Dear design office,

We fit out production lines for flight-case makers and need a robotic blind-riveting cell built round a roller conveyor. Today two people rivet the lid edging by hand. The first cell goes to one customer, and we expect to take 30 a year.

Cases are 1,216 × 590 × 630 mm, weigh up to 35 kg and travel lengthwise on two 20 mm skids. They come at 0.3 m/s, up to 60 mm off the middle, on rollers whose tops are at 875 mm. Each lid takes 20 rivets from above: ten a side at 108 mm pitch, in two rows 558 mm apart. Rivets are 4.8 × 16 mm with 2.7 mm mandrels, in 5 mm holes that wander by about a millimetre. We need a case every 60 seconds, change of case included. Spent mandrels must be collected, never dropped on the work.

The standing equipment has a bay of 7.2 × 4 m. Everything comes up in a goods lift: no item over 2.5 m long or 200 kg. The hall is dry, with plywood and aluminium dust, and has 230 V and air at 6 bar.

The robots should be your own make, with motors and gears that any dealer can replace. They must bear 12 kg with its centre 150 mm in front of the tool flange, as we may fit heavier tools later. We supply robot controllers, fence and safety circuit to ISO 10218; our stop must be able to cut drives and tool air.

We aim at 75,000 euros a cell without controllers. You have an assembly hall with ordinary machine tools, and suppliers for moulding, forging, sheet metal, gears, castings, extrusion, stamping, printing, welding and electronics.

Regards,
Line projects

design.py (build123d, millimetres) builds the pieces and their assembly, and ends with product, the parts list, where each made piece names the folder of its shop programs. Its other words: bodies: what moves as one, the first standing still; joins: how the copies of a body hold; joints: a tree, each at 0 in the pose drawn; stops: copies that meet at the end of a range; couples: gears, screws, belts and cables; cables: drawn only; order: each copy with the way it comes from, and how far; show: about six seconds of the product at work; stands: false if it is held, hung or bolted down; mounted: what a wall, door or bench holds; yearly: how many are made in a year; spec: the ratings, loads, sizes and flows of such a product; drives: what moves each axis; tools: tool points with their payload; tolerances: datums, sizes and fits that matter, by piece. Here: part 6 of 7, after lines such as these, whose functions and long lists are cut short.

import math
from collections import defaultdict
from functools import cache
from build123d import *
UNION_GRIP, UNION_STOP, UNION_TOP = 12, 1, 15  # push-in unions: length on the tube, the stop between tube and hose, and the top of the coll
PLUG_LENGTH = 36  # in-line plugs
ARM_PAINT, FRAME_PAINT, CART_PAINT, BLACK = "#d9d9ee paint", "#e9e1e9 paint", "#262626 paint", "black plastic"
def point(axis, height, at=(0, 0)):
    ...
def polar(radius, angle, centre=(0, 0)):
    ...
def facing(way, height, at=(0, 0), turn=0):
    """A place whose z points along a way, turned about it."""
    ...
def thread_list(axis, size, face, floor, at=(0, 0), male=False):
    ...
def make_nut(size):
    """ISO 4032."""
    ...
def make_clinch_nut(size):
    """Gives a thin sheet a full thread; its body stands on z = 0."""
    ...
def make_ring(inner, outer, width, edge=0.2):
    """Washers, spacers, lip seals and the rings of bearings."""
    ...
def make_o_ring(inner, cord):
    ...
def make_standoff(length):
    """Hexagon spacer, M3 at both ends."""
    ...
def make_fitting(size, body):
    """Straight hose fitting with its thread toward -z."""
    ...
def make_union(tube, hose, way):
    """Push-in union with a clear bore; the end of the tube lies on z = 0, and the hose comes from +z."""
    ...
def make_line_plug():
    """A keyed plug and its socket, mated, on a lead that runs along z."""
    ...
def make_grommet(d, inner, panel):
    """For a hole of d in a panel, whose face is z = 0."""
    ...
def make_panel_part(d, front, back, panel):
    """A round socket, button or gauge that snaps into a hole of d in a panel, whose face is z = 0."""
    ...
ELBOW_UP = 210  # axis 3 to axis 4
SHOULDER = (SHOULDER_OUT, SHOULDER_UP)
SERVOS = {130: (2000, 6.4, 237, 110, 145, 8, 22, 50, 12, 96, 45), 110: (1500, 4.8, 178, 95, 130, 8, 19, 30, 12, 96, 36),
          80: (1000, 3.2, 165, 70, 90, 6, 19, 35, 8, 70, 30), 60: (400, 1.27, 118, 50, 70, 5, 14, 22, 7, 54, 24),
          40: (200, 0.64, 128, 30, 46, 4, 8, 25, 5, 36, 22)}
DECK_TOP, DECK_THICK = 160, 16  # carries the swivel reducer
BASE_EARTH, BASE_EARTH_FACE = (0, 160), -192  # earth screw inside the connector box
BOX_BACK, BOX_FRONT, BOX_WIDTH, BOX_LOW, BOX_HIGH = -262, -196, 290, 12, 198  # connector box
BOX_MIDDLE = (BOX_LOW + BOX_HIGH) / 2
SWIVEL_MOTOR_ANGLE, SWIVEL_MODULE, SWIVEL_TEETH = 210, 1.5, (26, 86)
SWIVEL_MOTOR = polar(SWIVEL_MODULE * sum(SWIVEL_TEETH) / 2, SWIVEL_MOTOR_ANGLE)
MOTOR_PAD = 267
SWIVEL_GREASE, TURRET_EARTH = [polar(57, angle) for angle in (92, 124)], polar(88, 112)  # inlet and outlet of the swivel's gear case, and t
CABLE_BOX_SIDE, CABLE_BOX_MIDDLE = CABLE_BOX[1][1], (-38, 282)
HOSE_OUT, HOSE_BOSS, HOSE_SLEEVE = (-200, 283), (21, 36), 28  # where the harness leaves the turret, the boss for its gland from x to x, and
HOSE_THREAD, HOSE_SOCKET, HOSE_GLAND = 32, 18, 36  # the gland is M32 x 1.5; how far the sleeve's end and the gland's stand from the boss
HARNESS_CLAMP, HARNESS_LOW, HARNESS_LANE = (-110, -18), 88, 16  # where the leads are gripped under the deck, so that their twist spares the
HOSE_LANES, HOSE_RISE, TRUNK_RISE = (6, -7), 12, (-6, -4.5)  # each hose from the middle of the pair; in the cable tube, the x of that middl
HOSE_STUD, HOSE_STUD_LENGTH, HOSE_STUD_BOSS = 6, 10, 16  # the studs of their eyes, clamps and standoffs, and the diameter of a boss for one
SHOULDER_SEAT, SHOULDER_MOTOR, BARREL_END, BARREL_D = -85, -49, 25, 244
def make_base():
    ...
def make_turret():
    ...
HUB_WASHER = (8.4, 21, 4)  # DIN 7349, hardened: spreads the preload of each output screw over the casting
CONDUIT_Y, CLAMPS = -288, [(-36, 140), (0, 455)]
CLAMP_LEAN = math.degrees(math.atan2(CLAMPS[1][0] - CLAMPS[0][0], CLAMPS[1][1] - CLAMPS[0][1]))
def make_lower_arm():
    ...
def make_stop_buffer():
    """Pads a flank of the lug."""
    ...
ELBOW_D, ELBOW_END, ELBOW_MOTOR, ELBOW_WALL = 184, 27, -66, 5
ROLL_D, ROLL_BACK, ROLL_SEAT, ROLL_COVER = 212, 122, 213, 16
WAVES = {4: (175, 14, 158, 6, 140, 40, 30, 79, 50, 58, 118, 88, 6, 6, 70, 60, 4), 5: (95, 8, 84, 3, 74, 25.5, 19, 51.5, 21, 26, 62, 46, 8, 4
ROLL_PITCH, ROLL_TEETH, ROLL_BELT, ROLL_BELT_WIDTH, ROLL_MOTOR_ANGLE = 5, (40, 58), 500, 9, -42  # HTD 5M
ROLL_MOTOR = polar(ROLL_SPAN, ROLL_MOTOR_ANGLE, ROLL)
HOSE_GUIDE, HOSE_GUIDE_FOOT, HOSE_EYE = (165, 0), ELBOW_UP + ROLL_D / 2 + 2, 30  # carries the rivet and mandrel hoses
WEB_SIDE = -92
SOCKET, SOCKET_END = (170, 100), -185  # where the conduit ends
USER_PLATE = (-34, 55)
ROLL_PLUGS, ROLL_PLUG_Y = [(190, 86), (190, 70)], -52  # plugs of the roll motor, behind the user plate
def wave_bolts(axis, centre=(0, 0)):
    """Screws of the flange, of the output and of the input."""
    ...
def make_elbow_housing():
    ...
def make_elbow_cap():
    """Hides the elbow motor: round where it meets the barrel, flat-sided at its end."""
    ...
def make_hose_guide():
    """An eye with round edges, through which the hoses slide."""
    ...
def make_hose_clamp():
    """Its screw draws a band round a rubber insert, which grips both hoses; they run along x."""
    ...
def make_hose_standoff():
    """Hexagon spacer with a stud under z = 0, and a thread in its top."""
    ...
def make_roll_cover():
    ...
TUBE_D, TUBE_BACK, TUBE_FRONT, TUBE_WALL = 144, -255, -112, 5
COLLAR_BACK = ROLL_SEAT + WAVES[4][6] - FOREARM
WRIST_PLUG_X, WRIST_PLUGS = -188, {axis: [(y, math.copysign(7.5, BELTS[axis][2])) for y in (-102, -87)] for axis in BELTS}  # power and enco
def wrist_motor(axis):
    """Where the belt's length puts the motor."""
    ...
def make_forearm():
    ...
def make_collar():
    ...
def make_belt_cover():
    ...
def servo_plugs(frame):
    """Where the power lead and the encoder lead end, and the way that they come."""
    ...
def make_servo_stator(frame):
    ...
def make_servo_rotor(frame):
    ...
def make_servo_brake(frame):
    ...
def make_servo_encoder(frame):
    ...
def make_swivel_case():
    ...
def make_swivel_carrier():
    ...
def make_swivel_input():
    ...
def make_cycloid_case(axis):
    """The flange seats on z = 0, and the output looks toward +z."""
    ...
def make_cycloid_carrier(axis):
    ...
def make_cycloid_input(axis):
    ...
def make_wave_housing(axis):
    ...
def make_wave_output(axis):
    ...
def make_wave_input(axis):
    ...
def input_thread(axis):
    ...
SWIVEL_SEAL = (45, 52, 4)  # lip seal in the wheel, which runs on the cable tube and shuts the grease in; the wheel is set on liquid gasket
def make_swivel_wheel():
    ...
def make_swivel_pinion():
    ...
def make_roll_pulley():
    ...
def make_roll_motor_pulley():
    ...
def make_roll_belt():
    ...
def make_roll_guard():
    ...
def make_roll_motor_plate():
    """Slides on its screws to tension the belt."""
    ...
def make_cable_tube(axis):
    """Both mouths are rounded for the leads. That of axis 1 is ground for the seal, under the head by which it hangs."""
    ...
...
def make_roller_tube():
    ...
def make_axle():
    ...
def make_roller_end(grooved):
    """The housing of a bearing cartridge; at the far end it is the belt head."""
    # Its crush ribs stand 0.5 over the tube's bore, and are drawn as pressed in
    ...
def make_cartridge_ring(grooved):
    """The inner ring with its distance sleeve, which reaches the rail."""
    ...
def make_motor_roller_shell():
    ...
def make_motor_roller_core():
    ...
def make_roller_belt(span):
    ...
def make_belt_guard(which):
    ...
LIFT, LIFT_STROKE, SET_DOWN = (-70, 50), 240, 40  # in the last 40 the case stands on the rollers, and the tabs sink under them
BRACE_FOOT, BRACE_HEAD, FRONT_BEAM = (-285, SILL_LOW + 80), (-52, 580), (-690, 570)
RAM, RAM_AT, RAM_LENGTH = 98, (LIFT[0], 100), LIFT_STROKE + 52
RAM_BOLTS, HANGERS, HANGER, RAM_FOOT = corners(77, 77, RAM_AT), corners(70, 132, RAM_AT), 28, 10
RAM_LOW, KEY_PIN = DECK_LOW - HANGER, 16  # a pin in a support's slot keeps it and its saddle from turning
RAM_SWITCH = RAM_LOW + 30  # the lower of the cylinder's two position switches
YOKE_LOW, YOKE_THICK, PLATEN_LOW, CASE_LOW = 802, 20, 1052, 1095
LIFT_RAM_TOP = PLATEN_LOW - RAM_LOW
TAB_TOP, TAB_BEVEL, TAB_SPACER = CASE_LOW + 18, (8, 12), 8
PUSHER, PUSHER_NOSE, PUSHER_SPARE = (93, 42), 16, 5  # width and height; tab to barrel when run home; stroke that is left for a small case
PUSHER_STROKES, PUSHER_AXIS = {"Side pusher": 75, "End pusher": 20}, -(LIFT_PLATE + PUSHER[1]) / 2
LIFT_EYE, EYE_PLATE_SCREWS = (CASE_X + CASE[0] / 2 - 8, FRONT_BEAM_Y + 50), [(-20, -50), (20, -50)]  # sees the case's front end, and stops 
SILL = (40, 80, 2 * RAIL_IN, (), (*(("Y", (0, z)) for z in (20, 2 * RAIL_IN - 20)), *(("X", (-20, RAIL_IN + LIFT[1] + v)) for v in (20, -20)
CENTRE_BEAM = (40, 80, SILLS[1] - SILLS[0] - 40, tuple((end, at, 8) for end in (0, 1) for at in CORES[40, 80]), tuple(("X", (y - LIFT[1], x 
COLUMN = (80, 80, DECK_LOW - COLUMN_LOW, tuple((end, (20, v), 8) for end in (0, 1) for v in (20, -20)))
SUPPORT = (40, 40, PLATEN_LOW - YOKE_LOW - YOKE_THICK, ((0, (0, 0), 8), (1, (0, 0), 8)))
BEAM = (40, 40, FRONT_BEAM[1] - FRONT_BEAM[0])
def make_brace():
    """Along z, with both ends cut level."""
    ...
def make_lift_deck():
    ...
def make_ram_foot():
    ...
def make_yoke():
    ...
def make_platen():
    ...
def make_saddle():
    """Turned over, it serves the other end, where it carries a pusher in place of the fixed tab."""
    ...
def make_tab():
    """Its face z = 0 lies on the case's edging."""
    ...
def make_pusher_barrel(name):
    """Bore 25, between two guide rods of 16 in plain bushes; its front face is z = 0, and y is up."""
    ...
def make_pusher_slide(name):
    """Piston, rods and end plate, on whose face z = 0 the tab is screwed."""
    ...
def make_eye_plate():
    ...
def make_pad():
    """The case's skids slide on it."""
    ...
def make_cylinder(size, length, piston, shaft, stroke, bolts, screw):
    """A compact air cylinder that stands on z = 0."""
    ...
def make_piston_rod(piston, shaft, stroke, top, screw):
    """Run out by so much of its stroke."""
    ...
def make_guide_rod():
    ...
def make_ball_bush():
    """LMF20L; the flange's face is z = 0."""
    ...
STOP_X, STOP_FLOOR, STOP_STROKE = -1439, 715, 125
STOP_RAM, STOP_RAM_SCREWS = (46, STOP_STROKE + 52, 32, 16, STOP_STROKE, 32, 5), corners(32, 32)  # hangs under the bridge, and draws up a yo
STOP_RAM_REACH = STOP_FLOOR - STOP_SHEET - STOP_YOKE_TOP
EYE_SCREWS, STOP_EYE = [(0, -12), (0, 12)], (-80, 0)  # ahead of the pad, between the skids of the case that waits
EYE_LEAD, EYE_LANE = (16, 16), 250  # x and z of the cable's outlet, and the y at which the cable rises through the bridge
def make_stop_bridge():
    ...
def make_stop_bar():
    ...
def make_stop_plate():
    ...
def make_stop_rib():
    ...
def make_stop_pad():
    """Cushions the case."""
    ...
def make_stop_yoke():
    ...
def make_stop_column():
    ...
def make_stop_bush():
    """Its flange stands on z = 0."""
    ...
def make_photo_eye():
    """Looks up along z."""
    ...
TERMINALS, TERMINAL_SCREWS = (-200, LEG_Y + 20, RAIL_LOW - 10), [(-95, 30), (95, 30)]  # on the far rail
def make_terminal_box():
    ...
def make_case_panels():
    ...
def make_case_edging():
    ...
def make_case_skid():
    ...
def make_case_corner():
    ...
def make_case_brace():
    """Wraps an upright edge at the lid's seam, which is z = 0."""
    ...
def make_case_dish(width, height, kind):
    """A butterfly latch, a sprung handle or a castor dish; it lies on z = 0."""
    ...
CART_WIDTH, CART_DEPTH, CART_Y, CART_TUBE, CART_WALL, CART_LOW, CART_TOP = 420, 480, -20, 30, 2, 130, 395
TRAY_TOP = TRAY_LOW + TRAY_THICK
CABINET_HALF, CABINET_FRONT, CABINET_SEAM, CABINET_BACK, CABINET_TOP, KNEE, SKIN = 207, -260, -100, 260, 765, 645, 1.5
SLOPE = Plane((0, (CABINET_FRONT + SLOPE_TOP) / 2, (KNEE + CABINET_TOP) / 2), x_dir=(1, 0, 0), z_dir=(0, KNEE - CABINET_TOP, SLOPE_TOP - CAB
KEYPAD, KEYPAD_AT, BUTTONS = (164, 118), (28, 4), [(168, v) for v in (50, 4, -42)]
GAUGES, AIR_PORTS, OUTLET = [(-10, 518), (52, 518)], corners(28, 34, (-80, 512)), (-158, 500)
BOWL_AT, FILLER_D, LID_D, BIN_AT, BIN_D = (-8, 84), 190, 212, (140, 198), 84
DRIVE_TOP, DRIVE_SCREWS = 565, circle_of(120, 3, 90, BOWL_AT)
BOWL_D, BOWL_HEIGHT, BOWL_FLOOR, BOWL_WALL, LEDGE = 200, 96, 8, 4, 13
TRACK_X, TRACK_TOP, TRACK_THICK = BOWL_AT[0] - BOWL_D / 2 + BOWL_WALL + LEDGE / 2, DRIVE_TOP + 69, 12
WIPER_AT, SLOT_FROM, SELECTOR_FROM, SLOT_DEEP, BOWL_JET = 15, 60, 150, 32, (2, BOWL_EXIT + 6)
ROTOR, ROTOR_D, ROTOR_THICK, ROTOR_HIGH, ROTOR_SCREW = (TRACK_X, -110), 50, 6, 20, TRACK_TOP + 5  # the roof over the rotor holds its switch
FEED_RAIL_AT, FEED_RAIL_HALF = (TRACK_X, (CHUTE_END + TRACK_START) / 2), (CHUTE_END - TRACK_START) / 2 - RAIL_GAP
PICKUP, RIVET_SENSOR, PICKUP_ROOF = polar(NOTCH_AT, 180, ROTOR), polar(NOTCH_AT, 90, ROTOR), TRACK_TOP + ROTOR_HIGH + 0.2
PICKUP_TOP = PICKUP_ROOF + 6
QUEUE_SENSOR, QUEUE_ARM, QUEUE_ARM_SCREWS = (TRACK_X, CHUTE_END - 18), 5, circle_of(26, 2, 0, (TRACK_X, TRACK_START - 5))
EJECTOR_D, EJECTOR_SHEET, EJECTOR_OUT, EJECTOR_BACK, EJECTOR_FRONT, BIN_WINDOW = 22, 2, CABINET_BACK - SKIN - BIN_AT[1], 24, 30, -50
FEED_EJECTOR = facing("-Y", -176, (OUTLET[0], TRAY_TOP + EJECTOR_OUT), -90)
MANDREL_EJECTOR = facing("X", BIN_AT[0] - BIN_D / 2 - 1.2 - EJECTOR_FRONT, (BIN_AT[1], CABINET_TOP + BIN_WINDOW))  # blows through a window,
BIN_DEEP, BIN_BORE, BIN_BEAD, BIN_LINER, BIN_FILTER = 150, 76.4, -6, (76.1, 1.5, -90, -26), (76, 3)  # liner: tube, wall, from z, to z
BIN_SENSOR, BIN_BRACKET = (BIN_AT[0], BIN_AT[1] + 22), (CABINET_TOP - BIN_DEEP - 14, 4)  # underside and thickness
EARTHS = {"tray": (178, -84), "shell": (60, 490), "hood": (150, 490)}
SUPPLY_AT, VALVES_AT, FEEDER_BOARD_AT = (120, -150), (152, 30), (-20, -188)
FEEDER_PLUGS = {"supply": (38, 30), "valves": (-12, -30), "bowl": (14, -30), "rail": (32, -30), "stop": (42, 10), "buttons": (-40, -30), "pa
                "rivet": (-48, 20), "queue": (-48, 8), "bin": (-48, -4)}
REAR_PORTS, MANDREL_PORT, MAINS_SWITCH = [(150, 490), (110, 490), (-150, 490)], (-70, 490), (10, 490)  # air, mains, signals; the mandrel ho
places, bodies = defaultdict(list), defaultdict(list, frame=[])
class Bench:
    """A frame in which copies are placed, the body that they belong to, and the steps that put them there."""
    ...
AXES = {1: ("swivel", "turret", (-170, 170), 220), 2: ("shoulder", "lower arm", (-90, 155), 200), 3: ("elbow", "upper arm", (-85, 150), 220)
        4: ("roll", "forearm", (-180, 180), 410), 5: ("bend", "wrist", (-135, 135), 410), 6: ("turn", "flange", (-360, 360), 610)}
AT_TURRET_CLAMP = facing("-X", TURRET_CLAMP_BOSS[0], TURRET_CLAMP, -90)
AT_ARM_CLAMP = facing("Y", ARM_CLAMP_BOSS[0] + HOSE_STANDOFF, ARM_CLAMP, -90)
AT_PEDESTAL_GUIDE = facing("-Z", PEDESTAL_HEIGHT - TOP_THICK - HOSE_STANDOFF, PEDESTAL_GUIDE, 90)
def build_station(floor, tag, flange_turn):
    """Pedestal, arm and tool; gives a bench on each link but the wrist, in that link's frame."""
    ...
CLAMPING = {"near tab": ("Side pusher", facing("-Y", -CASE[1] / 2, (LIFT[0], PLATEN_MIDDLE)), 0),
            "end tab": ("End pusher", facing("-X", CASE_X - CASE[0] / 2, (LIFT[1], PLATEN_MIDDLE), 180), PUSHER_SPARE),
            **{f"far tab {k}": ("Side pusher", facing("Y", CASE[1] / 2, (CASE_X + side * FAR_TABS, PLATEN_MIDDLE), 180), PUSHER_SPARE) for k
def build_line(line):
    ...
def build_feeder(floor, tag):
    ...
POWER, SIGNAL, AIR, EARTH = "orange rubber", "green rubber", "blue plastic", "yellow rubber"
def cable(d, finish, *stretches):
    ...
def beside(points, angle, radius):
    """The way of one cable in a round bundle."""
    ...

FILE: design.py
def wire_arm(floor, base, turret, arm, elbow, forearm, tool, approaches):
    wrist = forearm.at(body=forearm.body.replace(AXES[4][1], AXES[5][1]))
    inner = BOX_BACK - PLATE + 22

    def rise(x, y):
        """A lane through the cable tube of axis 1."""
        return base.route(((x, y, DECK_TOP - 20), "Z")) + turret.route(((x, y, MOTOR_PAD), "Z"))
    clamped = base.route(((inner, *HEAVY_SOCKET), "X"), ((*HARNESS_CLAMP, HARNESS_LOW), "X"))
    up = clamped + rise(0, 0)
    encoders, signals, air_in = (base.route(((inner - 13, *at), "X")) for at in (*BASE_SOCKETS, BASE_AIR))
    across = turret.route(((8, -46, 310), (0.1, -1, 0)), ((4, -112, 290), (-0.4, -1, -0.25)), ((-18, -164, 283), "-Y"), ((HOSE_BOSS[0] - 3, *HOSE_OUT), "X"))
    lean = (math.sin(math.radians(CLAMP_LEAN)), 0, math.cos(math.radians(CLAMP_LEAN)))
    ends = [((x + side * lean[0] * (CLAMP_HEIGHT / 2 + 1), CONDUIT_Y, z + side * lean[2] * (CLAMP_HEIGHT / 2 + 1)), lean) for (x, z), side in zip(CLAMPS, (-1, 1))]
    hose = turret.route(*(((HOSE_BOSS[1] + u, *HOSE_OUT), "X") for u in (HOSE_SOCKET, HOSE_GLAND)), ((142, -224, 306), (0.7, -0.6, 0.6)), ((158, -296, 430), (-0.3, -0.15, 1))) + arm.route(ends[0])
    loop = arm.route(ends[1]) + elbow.route(((84, -318, -8), (0.75, -0.2, 0.8)), ((164, -296, 86), (0.35, 0.6, 0.45)), ((SOCKET[0], SOCKET_END - 11, SOCKET[1]), "Y"))
    cable(HOSE_SLEEVE, "#d2d2dc plastic", hose)
    cable(CONDUIT_D, "black rubber", loop)
    trunk = clamped + rise(*TRUNK_RISE) + across + hose[1:] + loop + elbow.route(((SOCKET[0], WEB_SIDE, SOCKET[1]), "Y"))
    swivel = turret.at(facing("-Z", MOTOR_PAD, SWIVEL_MOTOR, -SWIVEL_MOTOR_ANGLE)).route(*servo_plugs(110))
    shoulder, bender = turret.at(facing("-Y", SHOULDER_MOTOR, SHOULDER)).route(*servo_plugs(130)), elbow.at(facing("-Y", ELBOW_MOTOR)).route(*servo_plugs(80))
    at_motor_1 = [turret.route(((8, 16, 325), "Z")) + swivel[:1], turret.route(((-4, 20, 330), "Z"), ((4, 12, 400), "Z")) + swivel[1:]]
    at_motor_2 = [turret.route(((26, 44, 304), (0.8, 0.8, 0.4)), ((48, 72, 356), (0.15, 0.1, 1)), ((68, 79, 440), (0.3, 0, 1))) + shoulder[:1],
                  turret.route(((18, 56, 306), (0.6, 0.9, 0.4)), ((66, 110, 350), (0.5, 0.6, 0.8)), ((88, 160, 440), (0.1, 0.2, 1))) + shoulder[1:]]
    # The earth core of the heavy socket goes to the base, and on to the turret; each motor lead has one too, which bonds that motor's frame and the link that carries it
    bond = base.route(((BASE_EARTH_FACE - 5, *BASE_EARTH), "X"))
    cable(4, EARTH, base.route(((inner, HEAVY_SOCKET[0], BOX_MIDDLE + 45), "X")), bond)
    # From the dump valve to the base's air coupling
    cable(8, AIR, base.route(((DUMP_AT[0] - DUMP_VALVE[0] / 2, DUMP_AT[1], BASE_AIR[1]), "-X"), ((BOX_BACK - 70, (DUMP_AT[1] + BASE_AIR[0]) / 2, BASE_AIR[1]), "Y"), ((BOX_BACK - PLATE - 12, *BASE_AIR), "X")))
    cable(4, EARTH, base.route(((BASE_EARTH_FACE - 5, *BASE_EARTH), "-X"), ((-216, 0, 138), "-Z")), beside(up, 315, HARNESS_LANE)[1:],
          turret.route(((-20, 46, 306), (-0.3, 1, 0)), ((*TURRET_EARTH, MOTOR_PAD + 5), "-Z")))
    for k, (d, angle, end) in enumerate(zip((7, 4, 7, 4), (294, 330, 252, 273), at_motor_1 + at_motor_2)):
        way = beside(up, angle, HARNESS_LANE)
        cable(d, BLACK, encoders if k % 2 else way[:1], way[1:], end)
    (x, z), (y_user, z_user), behind = CABLE_BOX_MIDDLE, USER_PLATE, 9 - PLATE
    for start, finish, u, angle in ((signals, BLACK, -17, 108), (air_in, AIR, 19, 123)):  # user lines
        cable(4, finish, start, beside(up, angle, HARNESS_LANE)[1:], turret.route(((22, -50, 300 + u / 4), (0.1, -1, 0)), ((x + u + 24, -122, z), (-0.6, -1, 0)), ((x + u, -160, z), "-Y"), ((x + u, CABLE_BOX_SIDE + behind, z), "-Y")))
        cable(4, finish, start, beside(trunk, angle, 2.5)[1:], elbow.route(((174, y_user + u - 8, z_user + 18), (0.2, 0.4, -1)), ((ROLL_SEAT - behind, y_user + u, z_user), "X")))
    side = polar(1, ROLL_MOTOR_ANGLE + 90)
    power, signal = (elbow.route(*(((x, ROLL_PLUG_Y + v, z), "Y") for v in (0, PLUG_LENGTH))) for x, z in ROLL_PLUGS)
    in_elbow = [elbow.route(((132, -42, 70), (-1, 0.3, -0.6))) + bender[:1],
                elbow.route(((132, -30, 76), (-1, 0.3, -0.6)), ((74, 8, 14), (-0.2, 1, -0.2)), ((68, 66, 0), "Y")) + bender[1:],
                power + elbow.route(((195, 42, 86), "Y"), ((200, *polar(-30, ROLL_MOTOR_ANGLE + 90, ROLL_MOTOR)), (0.2, *side))),
                signal + elbow.route(((196, 28, 78), (0.2, 1, 0)), ((240, 58, 82), "X"), ((278, *polar(-27, ROLL_MOTOR_ANGLE + 90, ROLL_MOTOR)), (0, *side)))]

    def to_forearm(y):
        """Behind the guard of the roll belt the cables lie side by side."""
        return (elbow.route(((150, y - 24, 110), (-0.5, 0.6, 0.6)), ((133, y - 2, 146), "Z"), ((131, y, 178), "Z"), ((153, y, ELBOW_UP - 10), "X"))
                + forearm.route(((COLLAR_BACK + 14, y, -10), "X")))

    def to_tool(y, z):
        return forearm.route(((TUBE_FRONT, y, z), "X")) + wrist.route(((SLEEVE_BACK, y, z), "X")) + tool.route(((ADAPTER_THICK, y, z), "X"))
    in_forearm = []
    for axis, lanes in ((5, (-14, -8.5)), (6, (8.5, 14))):
        x, z = wrist_motor(axis)
        for lane, (y, high), end in zip(lanes, WRIST_PLUGS[axis], (-56, -4)):
            in_forearm.append(to_forearm(lane) + forearm.route(((-240, lane - 8, high), (1, -0.2, 0)), ((-182 + y / 4, y + 24, high), "-Y"), *(((WRIST_PLUG_X + u, y, high), "X") for u in (0, PLUG_LENGTH)),
                                                              ((x + 42, (y + end) / 2, (high + z) / 2), (0, 1, z / 100)), ((x + 18, end, z), "-X")))
    _, front, outer, inner_side, _, top = VALVE_BLOCK
    high = top - 9
    lead = to_forearm(-3) + to_tool(-4, 0) + tool.route(((66, SPINE_Y, 0), "-Y"), ((62, outer - 26, 28), "Z"), ((60, outer, high), "Y"))
    air = to_forearm(3) + to_tool(5, 0) + tool.route(((48, 18, 22), "Z"), ((46, inner_side, high), "-Y"))
    leads = [(6, POWER), (4, SIGNAL)] * 4 + [(7, BLACK), (6, AIR)]
    for k, ((d, finish), end) in enumerate(zip(leads, in_elbow + in_forearm + [lead, air])):
        way = beside(trunk, 36 * k, 9)
        cable(d, finish, {POWER: way[:1], SIGNAL: encoders, BLACK: signals, AIR: air_in}[finish], way[1:], end)
    cable(4, BLACK, tool.route(((CAMERA[0], CAMERA[1] + 15, 20), "Y"), ((272, -84, 40), "Y")))
    board = BOX_BACK + 20 + BOARD_THICK
    for name, (u, v) in BRAKE_PLUGS.items():
        y, z = BRAKE_BOARD_AT[0] - v, BRAKE_BOARD_AT[1] + u
        if name == "battery":
            for pole, finish in ((0, "red rubber"), (2, "black rubber")):
                cable(1.5, finish, base.route(((BOX_BACK + 14, HATCH[0] + 10, z + pole), (1, 1, 0)), ((BOX_BACK + 18, 114, z + pole), "X"), ((board + 12, 108, z + pole), "-Y"), ((board, y, z + pole), "-X")))
        else:  # leads that join those of the motors and encoders behind the sockets
            end = (inner - 13, *BASE_SOCKETS[0]) if name == "encoders" else (inner, HEAVY_SOCKET[0] + 8, z)
            cable(4, BLACK, base.route(((board, y, z), "X"), ((board + 26, (y + end[1]) / 2, z), "-Y"), (end, "-X")))
    cable(5, BLACK, tool.route(((front, outer + 4, high), "X"), ((146, -122, 56), (1, -0.7, 0.1)), ((256, CAMERA[1], 60), "X"), ((*CAMERA, 34), "-Z")))
    port = PORT_FACE + 11.7
    cable(5, BLACK, tool.route(((128, BOOSTER[0] - 15, 4), "-Y"), ((124, SPINE_OUT - 6, 0), "-Y"), ((114, GUN[1], -44), "-Z"), ((GUN[0] - port, GUN[1], OIL_PORT), "X")))  # oil
    drum = [((BOOSTER_BACK + u, BOOSTER[0], BOOSTER_D / 2), "-Z") for u in (6, BOOSTER_FRONT - BOOSTER_BACK - 6)]
    for y, end in zip((-52, -46), drum):  # air in the far cap pulls; air in the cap next to the oil chamber returns the booster, and the gun's piston too
        cable(4, AIR, tool.route(((front, y, high), "X"), ((150, y + 14, 66), (1, 0.5, 0.1)), end))
    cable(4, AIR, tool.route(((BOOSTER_BACK + 6, BOOSTER[0], -BOOSTER_D / 2), "-Z"), ((216, -18, -68), (1, -1, 0)), ((242, -56, -54), (0, -1, 0.5)), ((GUN[0] + port, GUN[1], AIR_PORT), "-X")))
    cable(6, AIR, tool.route(((front - 14, outer, high), "-Y"), ((front + 12, GUN[1] - 8, high - 4), "X"), ((GUN[0] - VENTURI_AIR[0], GUN[1], VENTURI_AIR[1]), "X")))
    for k, (x, z) in enumerate(SWING_SWITCHES):
        cable(2.5, BLACK, tool.route(((x, PIVOT[1] - 22, z), "-Y"), ((174 + 2 * k, -32 + 2 * k, SHELF_LOW), "Z"), ((160 + 2 * k, -24, 20), (-0.5, 0, 1)), ((front + 16, -16, high + 12), "-X"),
                                     ((front - 4, inner_side, high + 5), "-Y")))
    (x, y), z, way, _ = RING_SENSORS["Rivet sensor"]
    cable(3, BLACK, tool.route(((x - way / 2 - 7, y, z), "-X"), ((34, inner_side, high), "-Y")))
    (x, y), z, way, _ = RING_SENSORS["Mandrel sensor"]
    cable(3, BLACK, tool.route(((x - way / 2 - 7, y, z), "-X"), ((front - 14, outer - 20, 80), (-0.4, 0, -1)), ((front - 24, outer, high), "Y")))
    for k, z in enumerate((-60, -90, -140, -170)):  # both ways of the presenter's stroke and swing
        y, level_z = -37 + 6 * (k % 2), high - 3 + 6 * (k // 2)
        cable(4, AIR, tool.route(((front, y, level_z), "X"), ((126 + 5 * k, 8, level_z - 4), (0.2, 1, -0.2)), ((150 + 5 * k, 50, -24), "-Z"), ((PIVOT[0] - 9 + 5 * k, PIVOT[1] + 18, z), "-Y")))
    # Rivets are blown out, and spent mandrels sucked back, through polyurethane hoses that part at unions. They twist in axis 1; a loop between the two clamps
    # has the slack for the whole range of axis 2, and one from there to the eye on the elbow has that for axis 3
    hoses, eye = [], HOSE_GUIDE_FOOT + HOSE_EYE
    for (d, (x, y), top), side, approach in zip(((FEED_HOSE, NEST, FEED_TUBE_TOP), (MANDREL_HOSE, GUN, MANDREL_TUBE_ENDS[1])), HOSE_LANES, approaches):
        held = [((u, side, HOSE_EYE), "X") for u in (-10, 10)]
        under = floor.route(*approach) + floor.at(AT_PEDESTAL_GUIDE).route(((0, 0, HOSE_EYE - side), "X")) + base.route(((HOSE_RISE, side, 45), "Z"))
        shoulder_loop = turret.route(((6, 116 + side / 2, 562 - side), (0.1, 0.9, 0.4)), ((142, 246 + side / 2, 600 - side), (1, -0.15, 0.1))) + arm.route(((52 + side, 86, 168 - side / 2), (-0.15, -0.9, 0.45)))
        elbow_loop = arm.route(((-150 + side / 2, -27 + side, 564 + side / 2), (-0.8, 0, 0.6))) + elbow.route(((-305, -21 + side, 180), "Z"), ((-130, side, 370), (1, 0, 0.2)), ((HOSE_GUIDE[0], side, eye), "X"))
        hoses.append((d, under + rise(HOSE_RISE, side) + turret.at(AT_TURRET_CLAMP).route(*held) + shoulder_loop + arm.at(AT_ARM_CLAMP).route(*held) + elbow_loop
                      + tool.route(((x - 160, y, STAY_TOP + 170), "X"), ((x, y, STAY_TOP + 10), "-Z"), ((x, y, top + UNION_STOP), "-Z"))))
    return hoses

def wire_feeder(feeder, hoses=()):
    supply, board, valves = (SUPPLY_AT[0], SUPPLY_AT[1] + 44, TRAY_TOP + 14), TRAY_TOP + 20 + BOARD_THICK, TRAY_TOP + 54
    back = CABINET_BACK - 14
    (x_air, z), (x_mains, _), (x_signal, _) = REAR_PORTS

    def from_board(plug):
        u, v = FEEDER_PLUGS[plug]
        return (FEEDER_BOARD_AT[0] + u + 1, FEEDER_BOARD_AT[1] + v, board), "Z"

    def behind_panel(u, v, deep):
        return feeder.at(SLOPE).route(((u, v, -deep), "Z"))
    cable(6, BLACK, feeder.route(((x_mains, back, z), "-Y"), (((x_mains + MAINS_SWITCH[0]) / 2, back - 36, z), "-X"), ((MAINS_SWITCH[0] + 4, back, z), "Y")))  # live and neutral
    cable(7, BLACK, feeder.route(((MAINS_SWITCH[0] - 4, back, z), "-Y"), ((60, 186, z + 12), (1, -0.6, 0)), ((96, 120, z + 12), "-Y"), ((96, -60, z + 22), "-Y"), ((supply[0] - 20, supply[1], TRAY_TOP + 32), "-Z"),
                                 ((supply[0] - 20, *supply[1:]), "-Z")))
    earth = (*EARTHS["tray"], TRAY_TOP + 5), "-Z"
    studs = [(point("Y", y, EARTHS[name]), way) for name, y, way in (("shell", CABINET_BACK - 10, "-Y"), ("hood", CABINET_FRONT + 10, "Y"))]
    cable(3, EARTH, feeder.route(((x_mains + 5, back, z), "-Y"), ((120, 40, TRAY_TOP + 80), "-Y"), earth))
    cable(3, EARTH, feeder.route(((supply[0] - 8, *supply[1:]), "Z"), ((supply[0] + 30, -84, TRAY_TOP + 36), "X"), earth))
    for stud, over in zip(studs, (((110, 80, TRAY_TOP + 100), "-Y"), ((170, -160, TRAY_TOP + 90), "Y"))):
        cable(3, EARTH, feeder.route(stud, over, earth))
    cable(4, "red rubber", feeder.route(((supply[0] + 20, *supply[1:]), "Z"), ((80, -140, 520), "-X"), (from_board("supply")[0], "-Z")))
    cable(5, BLACK, feeder.route(from_board("valves"), ((70, -120, 534), (1, 1, 0)), ((VALVES_AT[0], VALVES_AT[1] - 55, valves), "-Z")))
    cable(4, BLACK, feeder.route(from_board("bowl"), ((14, -100, 512), "Y"), ((BOWL_AT[0], BOWL_AT[1] - 85, TRAY_TOP + 24), "Y")))
    cable(4, BLACK, feeder.route(from_board("rail"), ((-14, -110, 512), (-0.4, 1, 0)), ((FEED_RAIL_AT[0] + 18, FEED_RAIL_AT[1], TRAY_TOP + 40), "-X")))
    cable(3, BLACK, feeder.route(from_board("rivet"), ((-44, -160, 640), (0, 0.1, 1)), ((-62, -100, 722), (-1, 0.4, 0)), ((*RIVET_SENSOR, PICKUP_ROOF + 46), "-Z")))
    cable(3, BLACK, feeder.route(from_board("queue"), ((-38, -164, 640), (0, 0.1, 1)), ((-70, -44, 726), (-0.5, 1, 0)), ((*QUEUE_SENSOR, PICKUP_ROOF + 46), "-Z")))
    cable(3, BLACK, feeder.route(from_board("bin"), ((20, -150, 548), (1, 0.6, 0)), ((134, 20, 540), "Y"), ((BIN_SENSOR[0], BIN_SENSOR[1] - 40, 540), "Y"), ((*BIN_SENSOR, CABINET_TOP - BIN_DEEP - 44), "Z")))
    cable(4, BLACK, feeder.route(from_board("panel")), behind_panel(*KEYPAD_AT, 30))
    for at, plug in zip(BUTTONS, ("buttons", "buttons", "stop")):
        cable(3, BLACK, feeder.route(from_board(plug)), behind_panel(*at, 30))
    cable(5, BLACK, feeder.route(((x_signal, back, z), "-Y"), ((-126, 20, z), "-Y"), ((-126, -90, z), "-Y"), ((-100, -166, 530), (0.8, -0.5, 1))), behind_panel(KEYPAD_AT[0] - 40, KEYPAD_AT[1], 30))
    cable(8, AIR, feeder.route(((x_air, back, z), "-Y"), ((VALVES_AT[0], VALVES_AT[1] + 68, TRAY_TOP + 12), "-Y")))
    front = (VALVES_AT[0] - 42, VALVES_AT[1] - 55, TRAY_TOP + 38), "-X"
    for x, z in GAUGES + AIR_PORTS:
        cable(4, AIR, feeder.route(front, ((x / 2 + 30, -130, 545), (-0.5, -1, 0)), ((x, CABINET_FRONT + SKIN + (26 if (x, z) in GAUGES else 14), z), "-Y")))
    for v in (4, -4):
        cable(4, AIR, feeder.route(front, ((-20, -90 + v, 570), (-1, -0.2, 0.3)), ((ROTOR[0] + 14, ROTOR[1] + v, TRACK_TOP - TRACK_THICK - 12), "-X")))
    blower, sucker = feeder.at(FEED_EJECTOR), feeder.at(MANDREL_EJECTOR)
    jet = (BOWL_AT[0] - BOWL_D / 2 - 12, BOWL_AT[1] + BOWL_JET[0], DRIVE_TOP + BOWL_JET[1])
    cable(4, AIR, feeder.route(((VALVES_AT[0] - 42, VALVES_AT[1] + 55, TRAY_TOP + 46), "-X"), ((92, 130, 514), (-0.2, 1, 0.2)), ((BOWL_AT[0], 196, 530), "-X"), ((jet[0] - 28, jet[1] + 26, 590), (-0.1, -0.5, 1)), (jet, "X")))
    cable(6, AIR, feeder.route(front, ((-40, -150, 560), (-1, -0.5, 0))), blower.route(((-EJECTOR_D / 2 - 3, 0, 12), "X")))
    cable(6, AIR, feeder.route(((VALVES_AT[0] - 42, VALVES_AT[1] + 33, TRAY_TOP + 38), "-X"), ((100, 130, 580), (0, 0.4, 1))), sucker.route(((0, -EJECTOR_D / 2 - 3, 12), "Y")))
    union, loop = PICKUP_TOP + UNION_GRIP + 1, 62  # the least radius of the feed hose
    over, down = (polar(k * loop, 115, PICKUP) for k in (1, 2))
    cable(FEED_HOSE, "clear", feeder.route(((*PICKUP, union + UNION_STOP), "Z"), ((*PICKUP, union + UNION_TOP), "Z"), ((*over, union + UNION_TOP + loop), (*polar(1, 115), 0)),
                                           ((*down, union + UNION_TOP), "-Z"), ((*down, 594), "-Z")), blower.route(((0, 0, -100), "Z"), ((0, 0, -EJECTOR_BACK), "Z")))
    starts = (blower.route(((0, 0, EJECTOR_FRONT), "Z"), ((0, 0, 86), "Z")),
              sucker.route(((0, 0, -EJECTOR_BACK), "-Z")) + feeder.route(((MANDREL_PORT[0], 170, 590), "-Z"), (point("Y", CABINET_BACK - 4, MANDREL_PORT), "Y"), (point("Y", CABINET_BACK + 4, MANDREL_PORT), "Y"),
                                                                        ((MANDREL_PORT[0] + 70, CABINET_BACK + 80, 540), (1, 0, 0.7))))
    for start, (d, onward) in zip(starts, hoses):
        cable(d, "clear", start, onward)


def wire_line(line):
    x, y, z = TERMINALS
    under, lane = z - 50, RAIL_IN - 9

    def leave(u, toward):
        return line.route(((x + u, y + 30, under), "-Z"), ((x + u + 40 * toward, y - 10, under - 30), (toward, -1, 0)), ((x + u + 130 * toward, lane, 760), (toward, 0, 0)))
    for k, u in zip(ZONES, (-60, 20, 60)):
        toward = math.copysign(1, ROLLERS[k] - x)
        cable(6, BLACK, leave(u, toward), line.route(((ROLLERS[k] - 70 * toward, lane, 760), (toward, 0, 0)), ((ROLLERS[k], RAIL_IN - 3.5, ROLLER_Z - 8), "Z")))
    cable(4, BLACK, leave(-40, -1), line.route(((STOP_X + 260, lane, 760), "-X"), ((STOP_X + 150, 330, STOP_FLOOR - 22), (-0.6, -1, 0)), ((STOP_X + 60, EYE_LANE, STOP_FLOOR - 16), "-X")),
          line.at(Pos(STOP_X, 0, STOP_FLOOR + EYE_LEAD[1])).route(((-20, EYE_LANE, 0), "-X"), ((-56, 200, 0), "-Y"), ((-56, 100, 0), "-Y"), ((-40, 24, 0), "-Y"), ((STOP_EYE[0] + EYE_LEAD[0], STOP_EYE[1], 0), "-X")))
    cable(4, BLACK, leave(40, 1), line.route(((LIFT_EYE[0] - 60, lane, 760), "X"), ((LIFT_EYE[0] + 70, 200, 660), "-Y"), ((LIFT_EYE[0] + EYE_LEAD[0], LIFT_EYE[1], BRACE_HEAD[1] + 40 + STRAP + EYE_LEAD[1]), "-X")))
    for u, drop in ((-20, 25), (-10, STOP_RAM[1] - 5)):
        cable(6, AIR, leave(u, -1), line.route(((STOP_X + 260, lane, 760), "-X"), ((STOP_X + 160, 300, STOP_FLOOR - 25), "-Y"), ((STOP_X + STOP_RAM[0] / 2, 12, STOP_FLOOR - drop), "-X")))
    for body, (name, place, spare) in CLAMPING.items():  # the pushers' hoses hang in loops between the rollers
        lift = line.at(body="lift")
        for k, port in enumerate((-8, -PUSHER_STROKES[name] - 32)):
            gap = place.position.X + 5 * k + {"near tab": -42, "end tab": 44}.get(body, 0)
            toward, rise = math.copysign(1, gap - x), 290 if body == "near tab" else 220
            start = line.route(((x + 70 + 5 * k, y + 30, under), "-Z")) if body == "near tab" else leave(30 * toward + 5 * k, toward) + line.route(((gap - 60 * toward, lane, 760), (toward, 0, 0)))
            onward = lift.route(((gap, 200, PLATEN_LOW - 70), "-Y"), ((gap, -90, PLATEN_LOW - 70), "-Y")) * (body == "near tab")
            cable(4, AIR, start, line.route(((gap, 390, 640), "-Y")), lift.route(((gap, rise, 910), "Z")), onward,
                  lift.at(place).route(((0, PUSHER_AXIS - PUSHER[1] / 2, port - PUSHER_NOSE - spare), "Y")))
    # Both ports of the lift cylinder are in its rear cover, under the way of the yoke
    height = RAM_LOW + 8
    for u in (0, 12):
        cable(8, AIR, line.route(((x + u, y + 30, under), "-Z"), ((x + u + 60, 420, 580), "-Y"), ((RAM_AT[0] - 10 + 2 * u, 280, height), "-Y"), ((RAM_AT[0] - 10 + 2 * u, RAM_AT[1] + RAM / 2, height), "-Y")))
    # The leads of its two position switches rise in the barrel's rear slot, inside the deck and the yoke
    slot, bend = RAM_AT[1] + RAM / 2 - 2, 16
    for u, rise in ((-2, 0), (2, LIFT_STROKE)):
        track = RAM_AT[0] + u
        cable(3, BLACK, line.route(((x + 6 + u, y + 45, under), "-Z"), ((x + 66 + u, 420, 565), "-Y"), ((track, 280, height), "-Y"), ((track, slot + bend, height), "-Y"),
                                   ((track, slot, height + bend), "Z"), ((track, slot, RAM_SWITCH + rise), "Z")))

# ---------------------------------------------------------------- the cell

# Each station: its pedestal, its feeder, and the turn of the tool flange
STATIONS = {"A": (Pos(-982, -1242) * Rot(0, 0, 90), Pos(-2155, -825), 0),
            "B": (Pos(886, 1156) * Rot(0, 0, -90), Pos(1538, 1590) * Rot(0, 0, 180), 19 * 360 / FLANGE_TEETH[1])}
# By station, about its pedestal: the ways of the rivet hose and of the mandrel hose from the feeder, clear of its lid and of the conveyor
HOSE_WAYS = {"A": ([((-10, 1120, 640), (0, -1, 0.7))], [((660, 920, 680), (-0.8, -1, 0.5)), ((150, 480, 940), (-1, -1, 0.4))]),
             "B": ([((-860, 620, 560), (0, -1, 0.3)), ((-620, 370, 720), (1, 0, 0.5)), ((-200, 370, 940), (1, 0, 0.4))], [((-10, 420, 820), (0.3, -0.6, 1))])}

cell = Bench()
build_line(cell)
for station, (pedestal, feeder_place, flange_angle) in STATIONS.items():
    links = build_station(cell.at(pedestal), station, flange_angle)
    wire_feeder(build_feeder(cell.at(feeder_place), station), wire_arm(cell.at(pedestal), *links, HOSE_WAYS[station]))
wire_line(cell)


SCREW_STANDARDS = {"Screw": "ISO4762", "Set screw": "ISO4026", "Countersunk screw": "ISO10642"}


def made(folder, material, finish, **words):
    return {"folder": folder, "material": material, "finish": finish, **words}


def bought(name, finish, grams, **words):
    return {"bought": name, "finish": finish, "grams": grams, **words}


def servo_name(frame):
    watts, torque = SERVOS[frame][:2]
    return f"AC servo motor, frame {frame}, 200 V {watts} W, {torque} N m, with 24 V brake and absolute encoder"


def wave_threads(axis):
    size = WAVES[axis]
    low = size[6] + 1 - size[7]
    return thread_list("Z", size[13], size[6], size[6] - 2 * size[13], wave_bolts(axis)[1]), thread_list("Z", size[16], low, low + input_thread(axis), wave_bolts(axis)[2])


def gland_thread(male):
    return [{"male": male, "d": GLAND_THREAD, "pitch": GLAND_PITCH, "from": (0, SOCKET_END, 0), "to": (0, SOCKET_END + GLAND_LENGTH, 0)}]


def hose_thread(axis, face, floor, at=(0, 0), male=False):
    return [{"male": male, "d": HOSE_THREAD, "pitch": GLAND_PITCH, "from": point(axis, face, at), "to": point(axis, floor, at)}]


def hose_stud():
    return thread_list("Z", HOSE_STUD, 0, -HOSE_STUD_LENGTH, male=True)


def c_mount(male):
    return [{"male": male, "d": 25.4, "pitch": 0.794, "from": (*CAMERA, -12), "to": (*CAMERA, -8 if male else -7)}]


def ring_threads(name):
    (_, y), _, _, face = RING_SENSORS[name]
    return thread_list("Y", 4, face, face + math.copysign(10, y - face), RING_SCREWS[name])


def both(**moves):
    """The same move for both arms."""
    return {f"{tag} {name}": value for tag in STATIONS for name, value in moves.items()}


# Angles of axes 1 to 6 for two rivets in the lid's edging: over the rivet, and on it
RIVETS = {"A": (((-33.1, -2.7, -35, -50.5, -44.9, 40.7), (-33.1, 0, -39.6, -45.7, -49.8, 33.4)), ((-44.1, 10, -21.8, -61.5, -52.2, 48.4), (-44.1, 12.2, -26.1, -57.4, -55.7, 41.3))),
          "B": (((-34, -12, -43.2, -52.2, -44.8, 42.4), (-34, -9.3, -48.2, -47, -49.8, 34.7)), ((-46, 1.5, -30.9, -62.6, -54, 48.5), (-46, 4, -35.5, -58.4, -57.6, 41.1)))}


def rivet_pose(rivet, down):
    return {f"{tag} {AXES[axis][0]}": angle - STATIONS[tag][2] * (axis == 6) for tag in STATIONS for axis, angle in zip(AXES, RIVETS[tag][rivet][down])}


def rivet_cycle(rivet, travel):
    """The arms go over a hole, where the presenter loads the nose; then they set the rivet, and the feeder sends the next."""
    moves = [({**both(present=-PRESENTER_STROKE), **rivet_pose(rivet, 0)}, travel), (both(swing=90), 0.2), (both(present=LOADING), 0.2), (both(present=-PRESENTER_STROKE), 0.2), (both(swing=0), 0.2),
             (both(present=0), 0.2), ({**both(escapement=90), **rivet_pose(rivet, 1)}, 0.3), (both(pull=PULL_STROKE), 0.3), ({**both(pull=0, escapement=0), **rivet_pose(rivet, 0)}, 0.3)]
    return [{"move": move, "seconds": seconds} for move, seconds in moves]


if __name__ == "__main__":
    assembly = Compound(children=[
        *[at * make_base() for at in places["Base"]],  # Base
        *[at * make_turret() for at in places["Turret"]],  # Turret
        *[at * make_lower_arm() for at in places["Lower arm"]],  # Lower arm
        *[at * make_elbow_housing() for at in places["Elbow housing"]],  # Elbow housing
        *[at * make_forearm() for at in places["Forearm"]],  # Forearm
        *[at * make_collar() for at in places["Collar"]],  # Collar
        *[at * make_elbow_cap() for at in places["Elbow cap"]],  # Elbow cap
        *[at * make_roll_cover() for at in places["Roll cover"]],  # Roll cover
        *[at * make_belt_cover() for at in places["Belt cover"]],  # Belt cover
        *[at * make_swivel_wheel() for at in places["Swivel wheel"]],  # Swivel wheel
        *[at * make_swivel_pinion() for at in places["Swivel pinion"]],  # Swivel pinion
        *[at * make_roll_pulley() for at in places["Roll pulley"]],  # Roll pulley
        *[at * make_roll_guard() for at in places["Roll guard"]],  # Roll guard
        *[at * make_roll_motor_plate() for at in places["Roll motor plate"]],  # Roll motor plate
        *[at * make_cable_tube(1) for at in places["Swivel cable tube"]],  # Swivel cable tube
        *[at * make_cable_tube(4) for at in places["Roll cable tube"]],  # Roll cable tube
        *[at * make_wrist_body() for at in places["Wrist body"]],  # Wrist body
        *[at * make_wrist_lid() for at in places["Wrist lid"]],  # Wrist lid
        *[at * make_wrist_sleeve() for at in places["Wrist sleeve"]],  # Wrist sleeve
        *[at * make_quill() for at in places["Quill"]],  # Quill
        *[at * make_flange_drive_shaft() for at in places["Flange drive shaft"]],  # Flange drive shaft
        *[at * make_lay_shaft() for at in places["Lay shaft"]],  # Lay shaft
        *[at * make_lay_bush() for at in places["Lay bush"]],  # Lay bush
        *[at * make_flange_wheel() for at in places["Flange wheel"]],  # Flange wheel
        *[at * make_wrist_nose() for at in places["Wrist nose"]],  # Wrist nose
        *[at * make_tool_flange() for at in places["Tool flange"]],  # Tool flange
        *[at * make_large_pulley(5) for at in places["Bend pulley"]],  # Bend pulley
        *[at * make_large_pulley(6) for at in places["Turn pulley"]],  # Turn pulley
        *[at * make_motor_plate() for at in places["Motor plate"]],  # Motor plate
        *[at * make_connector_plate() for at in places["Connector plate"]],  # Connector plate
        *[at * make_battery_hatch() for at in places["Battery hatch"]],  # Battery hatch
        *[at * make_service_plate(100, 56) for at in places["Turret plate"]],  # Turret plate
        *[at * make_service_plate(84, 56) for at in places["User plate"]],  # User plate
        *[at * make_conduit_socket() for at in places["Conduit socket"]],  # Conduit socket
        *[at * make_brake_board() for at in places["Brake board"]],  # Brake board
        *[at * make_servo_stator(130) for at in places["Servo 130 stator"]],  # Servo 130 stator
        *[at * make_servo_rotor(130) for at in places["Servo 130 rotor"]],  # Servo 130 rotor
        *[at * make_servo_brake(130) for at in places["Servo 130 brake"]],  # Servo 130 brake
        *[at * make_servo_encoder(130) for at in places["Servo 130 encoder"]],  # Servo 130 encoder
        *[at * make_servo_stator(110) for at in places["Servo 110 stator"]],  # Servo 110 stator
        *[at * make_servo_rotor(110) for at in places["Servo 110 rotor"]],  # Servo 110 rotor
        *[at * make_servo_brake(110) for at in places["Servo 110 brake"]],  # Servo 110 brake
        *[at * make_servo_encoder(110) for at in places["Servo 110 encoder"]],  # Servo 110 encoder
        *[at * make_servo_stator(80) for at in places["Servo 80 stator"]],  # Servo 80 stator
        *[at * make_servo_rotor(80) for at in places["Servo 80 rotor"]],  # Servo 80 rotor
        *[at * make_servo_brake(80) for at in places["Servo 80 brake"]],  # Servo 80 brake
        *[at * make_servo_encoder(80) for at in places["Servo 80 encoder"]],  # Servo 80 encoder
        *[at * make_servo_stator(60) for at in places["Servo 60 stator"]],  # Servo 60 stator
        *[at * make_servo_rotor(60) for at in places["Servo 60 rotor"]],  # Servo 60 rotor
        *[at * make_servo_brake(60) for at in places["Servo 60 brake"]],  # Servo 60 brake
        *[at * make_servo_encoder(60) for at in places["Servo 60 encoder"]],  # Servo 60 encoder
        *[at * make_servo_stator(40) for at in places["Servo 40 stator"]],  # Servo 40 stator
        *[at * make_servo_rotor(40) for at in places["Servo 40 rotor"]],  # Servo 40 rotor
        *[at * make_servo_brake(40) for at in places["Servo 40 brake"]],  # Servo 40 brake
        *[at * make_servo_encoder(40) for at in places["Servo 40 encoder"]],  # Servo 40 encoder
        *[at * make_swivel_case() for at in places["Swivel reducer case"]],  # Swivel reducer case
        *[at * make_swivel_carrier() for at in places["Swivel reducer carrier"]],  # Swivel reducer carrier
        *[at * make_swivel_input() for at in places["Swivel reducer input"]],  # Swivel reducer input
        *[at * make_cycloid_case(2) for at in places["Shoulder reducer case"]],  # Shoulder reducer case
        *[at * make_cycloid_carrier(2) for at in places["Shoulder reducer carrier"]],  # Shoulder reducer carrier
        *[at * make_cycloid_input(2) for at in places["Shoulder reducer input"]],  # Shoulder reducer input
        *[at * make_cycloid_case(3) for at in places["Elbow reducer case"]],  # Elbow reducer case
        *[at * make_cycloid_carrier(3) for at in places["Elbow reducer carrier"]],  # Elbow reducer carrier
        *[at * make_cycloid_input(3) for at in places["Elbow reducer input"]],  # Elbow reducer input
        *[at * make_wave_housing(4) for at in places["Roll reducer housing"]],  # Roll reducer housing
        *[at * make_wave_output(4) for at in places["Roll reducer output"]],  # Roll reducer output
        *[at * make_wave_input(4) for at in places["Roll reducer input"]],  # Roll reducer input
        *[at * make_wave_housing(5) for at in places["Bend reducer housing"]],  # Bend reducer housing
        *[at * make_wave_output(5) for at in places["Bend reducer output"]],  # Bend reducer output
        *[at * make_wave_input(5) for at in places["Bend reducer input"]],  # Bend reducer input
        *[at * make_bevel(0) for at in places["Bevel pinion"]],  # Bevel pinion
        *[at * make_bevel(1) for at in places["Bevel wheel"]],  # Bevel wheel
        *[at * make_small_pulley(5) for at in places["Bend motor pulley"]],  # Bend motor pulley
        *[at * make_small_pulley(6) for at in places["Small pulley"]],  # Small pulley
        *[at * make_roll_motor_pulley() for at in places["Roll motor pulley"]],  # Roll motor pulley
        *[at * make_ring(*NEEDLE_BEARING) for at in places["Needle bearing"]],  # Needle bearing
        *[at * make_ring(*THRUST_WASHER) for at in places["Thrust washer"]],  # Thrust washer
        *[at * make_clinch_nut(4) for at in places["Clinch nut M4"]],  # Clinch nut M4
        *[at * make_wrist_belt(5) for at in places["Bend belt"]],  # Bend belt
        *[at * make_wrist_belt(6) for at in places["Turn belt"]],  # Turn belt
        *[at * make_roll_belt() for at in places["Roll belt"]],  # Roll belt
        *[at * make_ring(*SMALL_BEARING[:2], SMALL_BEARING[3]) for at in places["Small bearing inner ring"]],  # Small bearing inner ring
        *[at * make_ring(SMALL_BEARING[1] + 0.1, *SMALL_BEARING[2:]) for at in places["Small bearing outer ring"]],  # Small bearing outer ring
        *[at * make_ring(*FLANGE_BEARING[:2], FLANGE_BEARING[3]) for at in places["Flange bearing inner ring"]],  # Flange bearing inner ring
        *[at * make_ring(FLANGE_BEARING[1] + 0.1, *FLANGE_BEARING[2:]) for at in places["Flange bearing outer ring"]],  # Flange bearing outer ring
        *[at * make_ring(65, FLANGE_BEARING[2], 7) for at in places["Lip seal"]],  # Lip seal
        *[at * make_ring(SLEEVE_D, *INNER_SEAL) for at in places["Inner seal"]],  # Inner seal
        *[at * make_ring(*SWIVEL_SEAL) for at in places["Swivel seal"]],  # Swivel seal
        *[at * make_ring(5.3, 15, 1) for at in places["Large washer"]],  # Large washer
        *[at * make_ring(*HUB_WASHER) for at in places["Hub washer"]],  # Hub washer
        *[at * make_ring(4.3, 9, 20) for at in places["Guard spacer"]],  # Guard spacer
        *[at * make_standoff(20) for at in places["Spacer 20"]],  # Spacer 20
        *[at * make_heavy_socket() for at in places["Heavy socket"]],  # Heavy socket
        *[at * make_panel_part(22, 12, 9, PLATE) for at in places["Round socket"]],  # Round socket
        *[at * make_panel_part(BASE_SOCKET_D, 12, 9, PLATE) for at in places["Base socket"]],  # Base socket
        *[at * make_line_plug() for at in places["Line plug"]],  # Line plug
        *[at * make_panel_part(16, 14, 9, PLATE) for at in places["Air coupling"]],  # Air coupling
        *[at * make_battery() for at in places["Battery"]],  # Battery
        *[at * make_conduit_clamp() for at in places["Conduit clip"]],  # Conduit clip
        *[at * make_conduit() for at in places["Conduit"]],  # Conduit
        *[at * make_conduit_gland() for at in places["Conduit gland"]],  # Conduit gland
        *[at * make_harness_gland() for at in places["Harness gland"]],  # Harness gland
        *[at * make_harness_clamp() for at in places["Harness clamp"]],  # Harness clamp
        *[at * make_thread_cap() for at in places["Thread cap"]],  # Thread cap
        *[at * make_grease_plug() for at in places["Grease plug"]],  # Grease plug
        *[at * make_stop_buffer() for at in places["Stop buffer"]],  # Stop buffer
        *[at * make_hose_guide() for at in places["Hose guide"]],  # Hose guide
        *[at * make_hose_clamp() for at in places["Hose clamp"]],  # Hose clamp
        *[at * make_hose_standoff() for at in places["Hose standoff"]],  # Hose standoff
        *[at * make_tool_adapter() for at in places["Tool adapter"]],  # Tool adapter
        *[at * make_tool_spine() for at in places["Tool spine"]],  # Tool spine
        *[at * make_gun_clamp() for at in places["Gun clamp"]],  # Gun clamp
        *[at * make_hose_stay() for at in places["Hose stay"]],  # Hose stay
        *[at * make_grommet(STAY_HOLE, FEED_HOSE + 1, STAY_THICK) for at in places["Stay grommet"]],  # Stay grommet
        *[at * make_presenter_shelf() for at in places["Presenter shelf"]],  # Presenter shelf

        *[at * make_presenter_arm() for at in places["Presenter arm"]],  # Presenter arm
        *[at * make_load_plate() for at in places["Load plate"]],  # Load plate
        *[at * make_camera_frame() for at in places["Camera frame"]],  # Camera frame
        *[at * make_gun_body() for at in places["Gun body"]],  # Gun body
        *[at * make_gun_cap() for at in places["Gun cap"]],  # Gun cap
        *[at * make_pull_piston() for at in places["Pull piston"]],  # Pull piston
        *[at * make_nose_casing() for at in places["Nose casing"]],  # Nose casing
        *[at * make_mandrel_tube() for at in places["Mandrel tube"]],  # Mandrel tube
        *[at * make_mandrel_guide() for at in places["Mandrel guide"]],  # Mandrel guide
        *[at * make_feed_tube() for at in places["Feed tube"]],  # Feed tube
        *[at * make_nest() for at in places["Nest"]],  # Nest
        *[at * make_feed_mouth() for at in places["Feed mouth"]],  # Feed mouth
        *[at * make_jaw_case() for at in places["Jaw case"]],  # Jaw case
        *[at * make_jaw() for at in places["Jaw"]],  # Jaw
        *[at * make_jaw_pusher() for at in places["Jaw pusher"]],  # Jaw pusher
        *[at * make_jaw_spring() for at in places["Jaw spring"]],  # Jaw spring
        *[at * make_nosepiece() for at in places["Nosepiece"]],  # Nosepiece
        *[at * make_o_ring(7.5, 2) for at in places["O-ring 11"]],  # O-ring 11
        *[at * make_o_ring(28.5, 2) for at in places["O-ring 32"]],  # O-ring 32
        *[at * make_o_ring(12.5, 2) for at in places["O-ring 16"]],  # O-ring 16
        *[at * make_o_ring(29.5, 2) for at in places["O-ring 33"]],  # O-ring 33
        *[at * make_ring(GUN_BORE - O_RING_SINK, GUN_BORE, BACK_UP, 0.1) for at in places["Back-up ring 32"]],  # Back-up ring 32
        *[at * make_ring(PULL_ROD - O_RING_SINK, PULL_ROD, BACK_UP, 0.1) for at in places["Back-up ring 16"]],  # Back-up ring 16
        *[at * make_fitting(5, 9) for at in places["Fitting M5"]],  # Fitting M5
        *[at * make_union(FEED_TUBE_D, FEED_HOSE, FEED_BORE) for at in places["Feed union"]],  # Feed union
        *[at * make_union(MANDREL_TUBE_D, MANDREL_HOSE, MANDREL_BORE) for at in places["Mandrel union"]],  # Mandrel union
        *[at * make_venturi() for at in places["Gun venturi"]],  # Gun venturi
        *[at * make_bleed_screw() for at in places["Bleed screw"]],  # Bleed screw
        *[at * make_valve_block() for at in places["Valve block"]],  # Valve block
        *[at * make_booster() for at in places["Booster"]],  # Booster
        *[at * make_swing_cylinder() for at in places["Swing cylinder barrel"]],  # Swing cylinder barrel
        *[at * make_swing_piston() for at in places["Swing cylinder piston"]],  # Swing cylinder piston
        *[at * make_swing_rod() for at in places["Swing cylinder rod"]],  # Swing cylinder rod
        *[at * make_swing_switch() for at in places["Swing cylinder switch"]],  # Swing cylinder switch
        *[at * make_camera() for at in places["Camera"]],  # Camera
        *[at * make_lens() for at in places["Lens"]],  # Lens
        *[at * make_ranger() for at in places["Ranger"]],  # Ranger
        *[at * make_ring_sensor("Rivet sensor") for at in places["Rivet sensor"]],  # Rivet sensor
        *[at * make_ring_sensor("Mandrel sensor") for at in places["Mandrel sensor"]],  # Mandrel sensor
        *[at * make_sole_plate() for at in places["Sole plate"]],  # Sole plate
        *[at * make_box_tube(POST, POST_WALL, PEDESTAL_HEIGHT - TOP_THICK - SOLE_THICK) for at in places["Post"]],  # Post
        *[at * make_gusset() for at in places["Gusset"]],  # Gusset
        *[at * make_box_tube(TIE, TIE_WALL, 2 * POST_AT - POST) for at in places["Pedestal tie"]],  # Pedestal tie
        *[at * make_pedestal_top() for at in places["Pedestal top"]],  # Pedestal top
        *[at * make_dump_valve() for at in places["Dump valve"]],  # Dump valve
        *[at * make_profile(*LEG) for at in places["Leg"]],  # Leg
        *[at * make_profile(*CROSS_MEMBER) for at in places["Cross member"]],  # Cross member
        *[at * make_profile(*rail_sizes("left")) for at in places["Rail left"]],  # Rail left
        *[at * make_belt_guard("left") for at in places["Guard left"]],  # Guard left
        *[at * make_profile(*rail_sizes("middle")) for at in places["Rail middle"]],  # Rail middle
        *[at * make_belt_guard("middle") for at in places["Guard middle"]],  # Guard middle
        *[at * make_profile(*rail_sizes("right")) for at in places["Rail right"]],  # Rail right
        *[at * make_belt_guard("right") for at in places["Guard right"]],  # Guard right
        *[at * make_profile(*LONG_TIE) for at in places["Tie"]],  # Tie
        *[at * make_profile(*SILL) for at in places["Sill"]],  # Sill
        *[at * make_profile(*CENTRE_BEAM) for at in places["Centre beam"]],  # Centre beam
        *[at * make_profile(*COLUMN) for at in places["Column"]],  # Column
        *[at * make_profile(*SUPPORT) for at in places["Support"]],  # Support
        *[at * make_brace() for at in places["Brace"]],  # Brace
        *[at * make_profile(*BEAM) for at in places["Front beam"]],  # Front beam
        *[at * make_leg_plate() for at in places["Leg plate"]],  # Leg plate
        *[at * make_strap() for at in places["Strap"]],  # Strap
        *[at * make_roller_tube() for at in places["Roller tube"]],  # Roller tube
        *[at * make_axle() for at in places["Axle"]],  # Axle
        *[at * make_lift_deck() for at in places["Lift deck"]],  # Lift deck
        *[at * make_ram_foot() for at in places["Ram foot"]],  # Ram foot
        *[at * make_yoke() for at in places["Yoke"]],  # Yoke
        *[at * make_platen() for at in places["Platen"]],  # Platen
        *[at * make_saddle() for at in places["Saddle"]],  # Saddle
        *[at * make_tab() for at in places["Tab"]],  # Tab
        *[at * make_eye_plate() for at in places["Eye plate"]],  # Eye plate
        *[at * make_stop_bar() for at in places["Stop bar"]],  # Stop bar
        *[at * make_stop_plate() for at in places["Stop plate"]],  # Stop plate
        *[at * make_stop_rib() for at in places["Stop rib"]],  # Stop rib
        *[at * make_stop_pad() for at in places["Stop pad"]],  # Stop pad
        *[at * make_stop_yoke() for at in places["Stop yoke"]],  # Stop yoke
        *[at * make_pad() for at in places["Pad"]],  # Pad
        *[at * make_stop_bridge() for at in places["Stop bridge"]],  # Stop bridge
        *[at * make_nut(10) for at in places["Lock nut"]],  # Lock nut
        *[at * make_nut(6) for at in places["Stop nut"]],  # Stop nut
        *[at * make_nut(8) for at in places["Bush nut"]],  # Bush nut
        *[at * make_ring(8.4, 16, HANGER) for at in places["Hanger"]],  # Hanger
        *[at * make_ring(6.4, 14, TAB_SPACER) for at in places["Tab spacer"]],  # Tab spacer
        *[at * make_slot_nut() for at in places["Slot nut"]],  # Slot nut
        *[at * make_corner_bracket() for at in places["Corner bracket"]],  # Corner bracket
        *[at * make_rail_cap() for at in places["Rail cap"]],  # Rail cap
        *[at * make_levelling_foot() for at in places["Levelling foot"]],  # Levelling foot
        *[at * make_roller_end(False) for at in places["Plain cartridge housing"]],  # Plain cartridge housing
        *[at * make_cartridge_ring(False) for at in places["Plain cartridge ring"]],  # Plain cartridge ring
        *[at * make_roller_end(True) for at in places["Belt cartridge housing"]],  # Belt cartridge housing
        *[at * make_cartridge_ring(True) for at in places["Belt cartridge ring"]],  # Belt cartridge ring
        *[at * make_motor_roller_core() for at in places["Motor roller core"]],  # Motor roller core
        *[at * make_motor_roller_shell() for at in places["Motor roller shell"]],  # Motor roller shell
        *[at * make_roller_belt(ROLLER_PITCH) for at in places["Roller belt"]],  # Roller belt
        *[at * make_roller_belt(ROLLER_PITCH / 2) for at in places["End belt"]],  # End belt
        *[at * make_cylinder(RAM, RAM_LENGTH, 80, 25, LIFT_STROKE, 77, 10) for at in places["Lift cylinder barrel"]],  # Lift cylinder barrel
        *[at * make_piston_rod(80, 25, LIFT_STROKE, LIFT_RAM_TOP, 12) for at in places["Lift cylinder rod"]],  # Lift cylinder rod
        *[at * make_cylinder(*STOP_RAM) for at in places["Stop cylinder barrel"]],  # Stop cylinder barrel
        *[at * make_piston_rod(*STOP_RAM[2:4], 0, STOP_RAM_REACH, 8) for at in places["Stop cylinder rod"]],  # Stop cylinder rod
        *[at * make_stop_column() for at in places["Stop column"]],  # Stop column
        *[at * make_stop_bush() for at in places["Stop bush"]],  # Stop bush
        *[at * make_pusher_barrel("Side pusher") for at in places["Side pusher barrel"]],  # Side pusher barrel
        *[at * make_pusher_slide("Side pusher") for at in places["Side pusher slide"]],  # Side pusher slide
        *[at * make_pusher_barrel("End pusher") for at in places["End pusher barrel"]],  # End pusher barrel
        *[at * make_pusher_slide("End pusher") for at in places["End pusher slide"]],  # End pusher slide
        *[at * make_guide_rod() for at in places["Guide rod"]],  # Guide rod
        *[at * make_ball_bush() for at in places["Ball bush"]],  # Ball bush
        *[at * make_terminal_box() for at in places["Terminal box"]],  # Terminal box
        *[at * make_photo_eye() for at in places["Photo eye"]],  # Photo eye
        *[at * make_case_panels() for at in places["Case panels"]],  # Case panels
        *[at * make_case_edging() for at in places["Case edging"]],  # Case edging
        *[at * make_case_skid() for at in places["Case skid"]],  # Case skid
        *[at * make_case_corner() for at in places["Case corner"]],  # Case corner
        *[at * make_case_brace() for at in places["Case brace"]],  # Case brace
        *[at * make_case_dish(112, 104, "latch") for at in places["Case latch"]],  # Case latch
        *[at * make_case_dish(150, 106, "handle") for at in places["Case handle"]],  # Case handle
        *[at * make_case_dish(176, 96, "dish") for at in places["Case dish"]],  # Case dish
        *[at * make_box_tube(CART_TUBE, CART_WALL, CART_TOP - CART_LOW) for at in places["Cart post"]],  # Cart post
        *[at * make_box_tube(CART_TUBE, CART_WALL, CART_DEPTH - 2 * CART_TUBE) for at in places["Cart side"]],  # Cart side
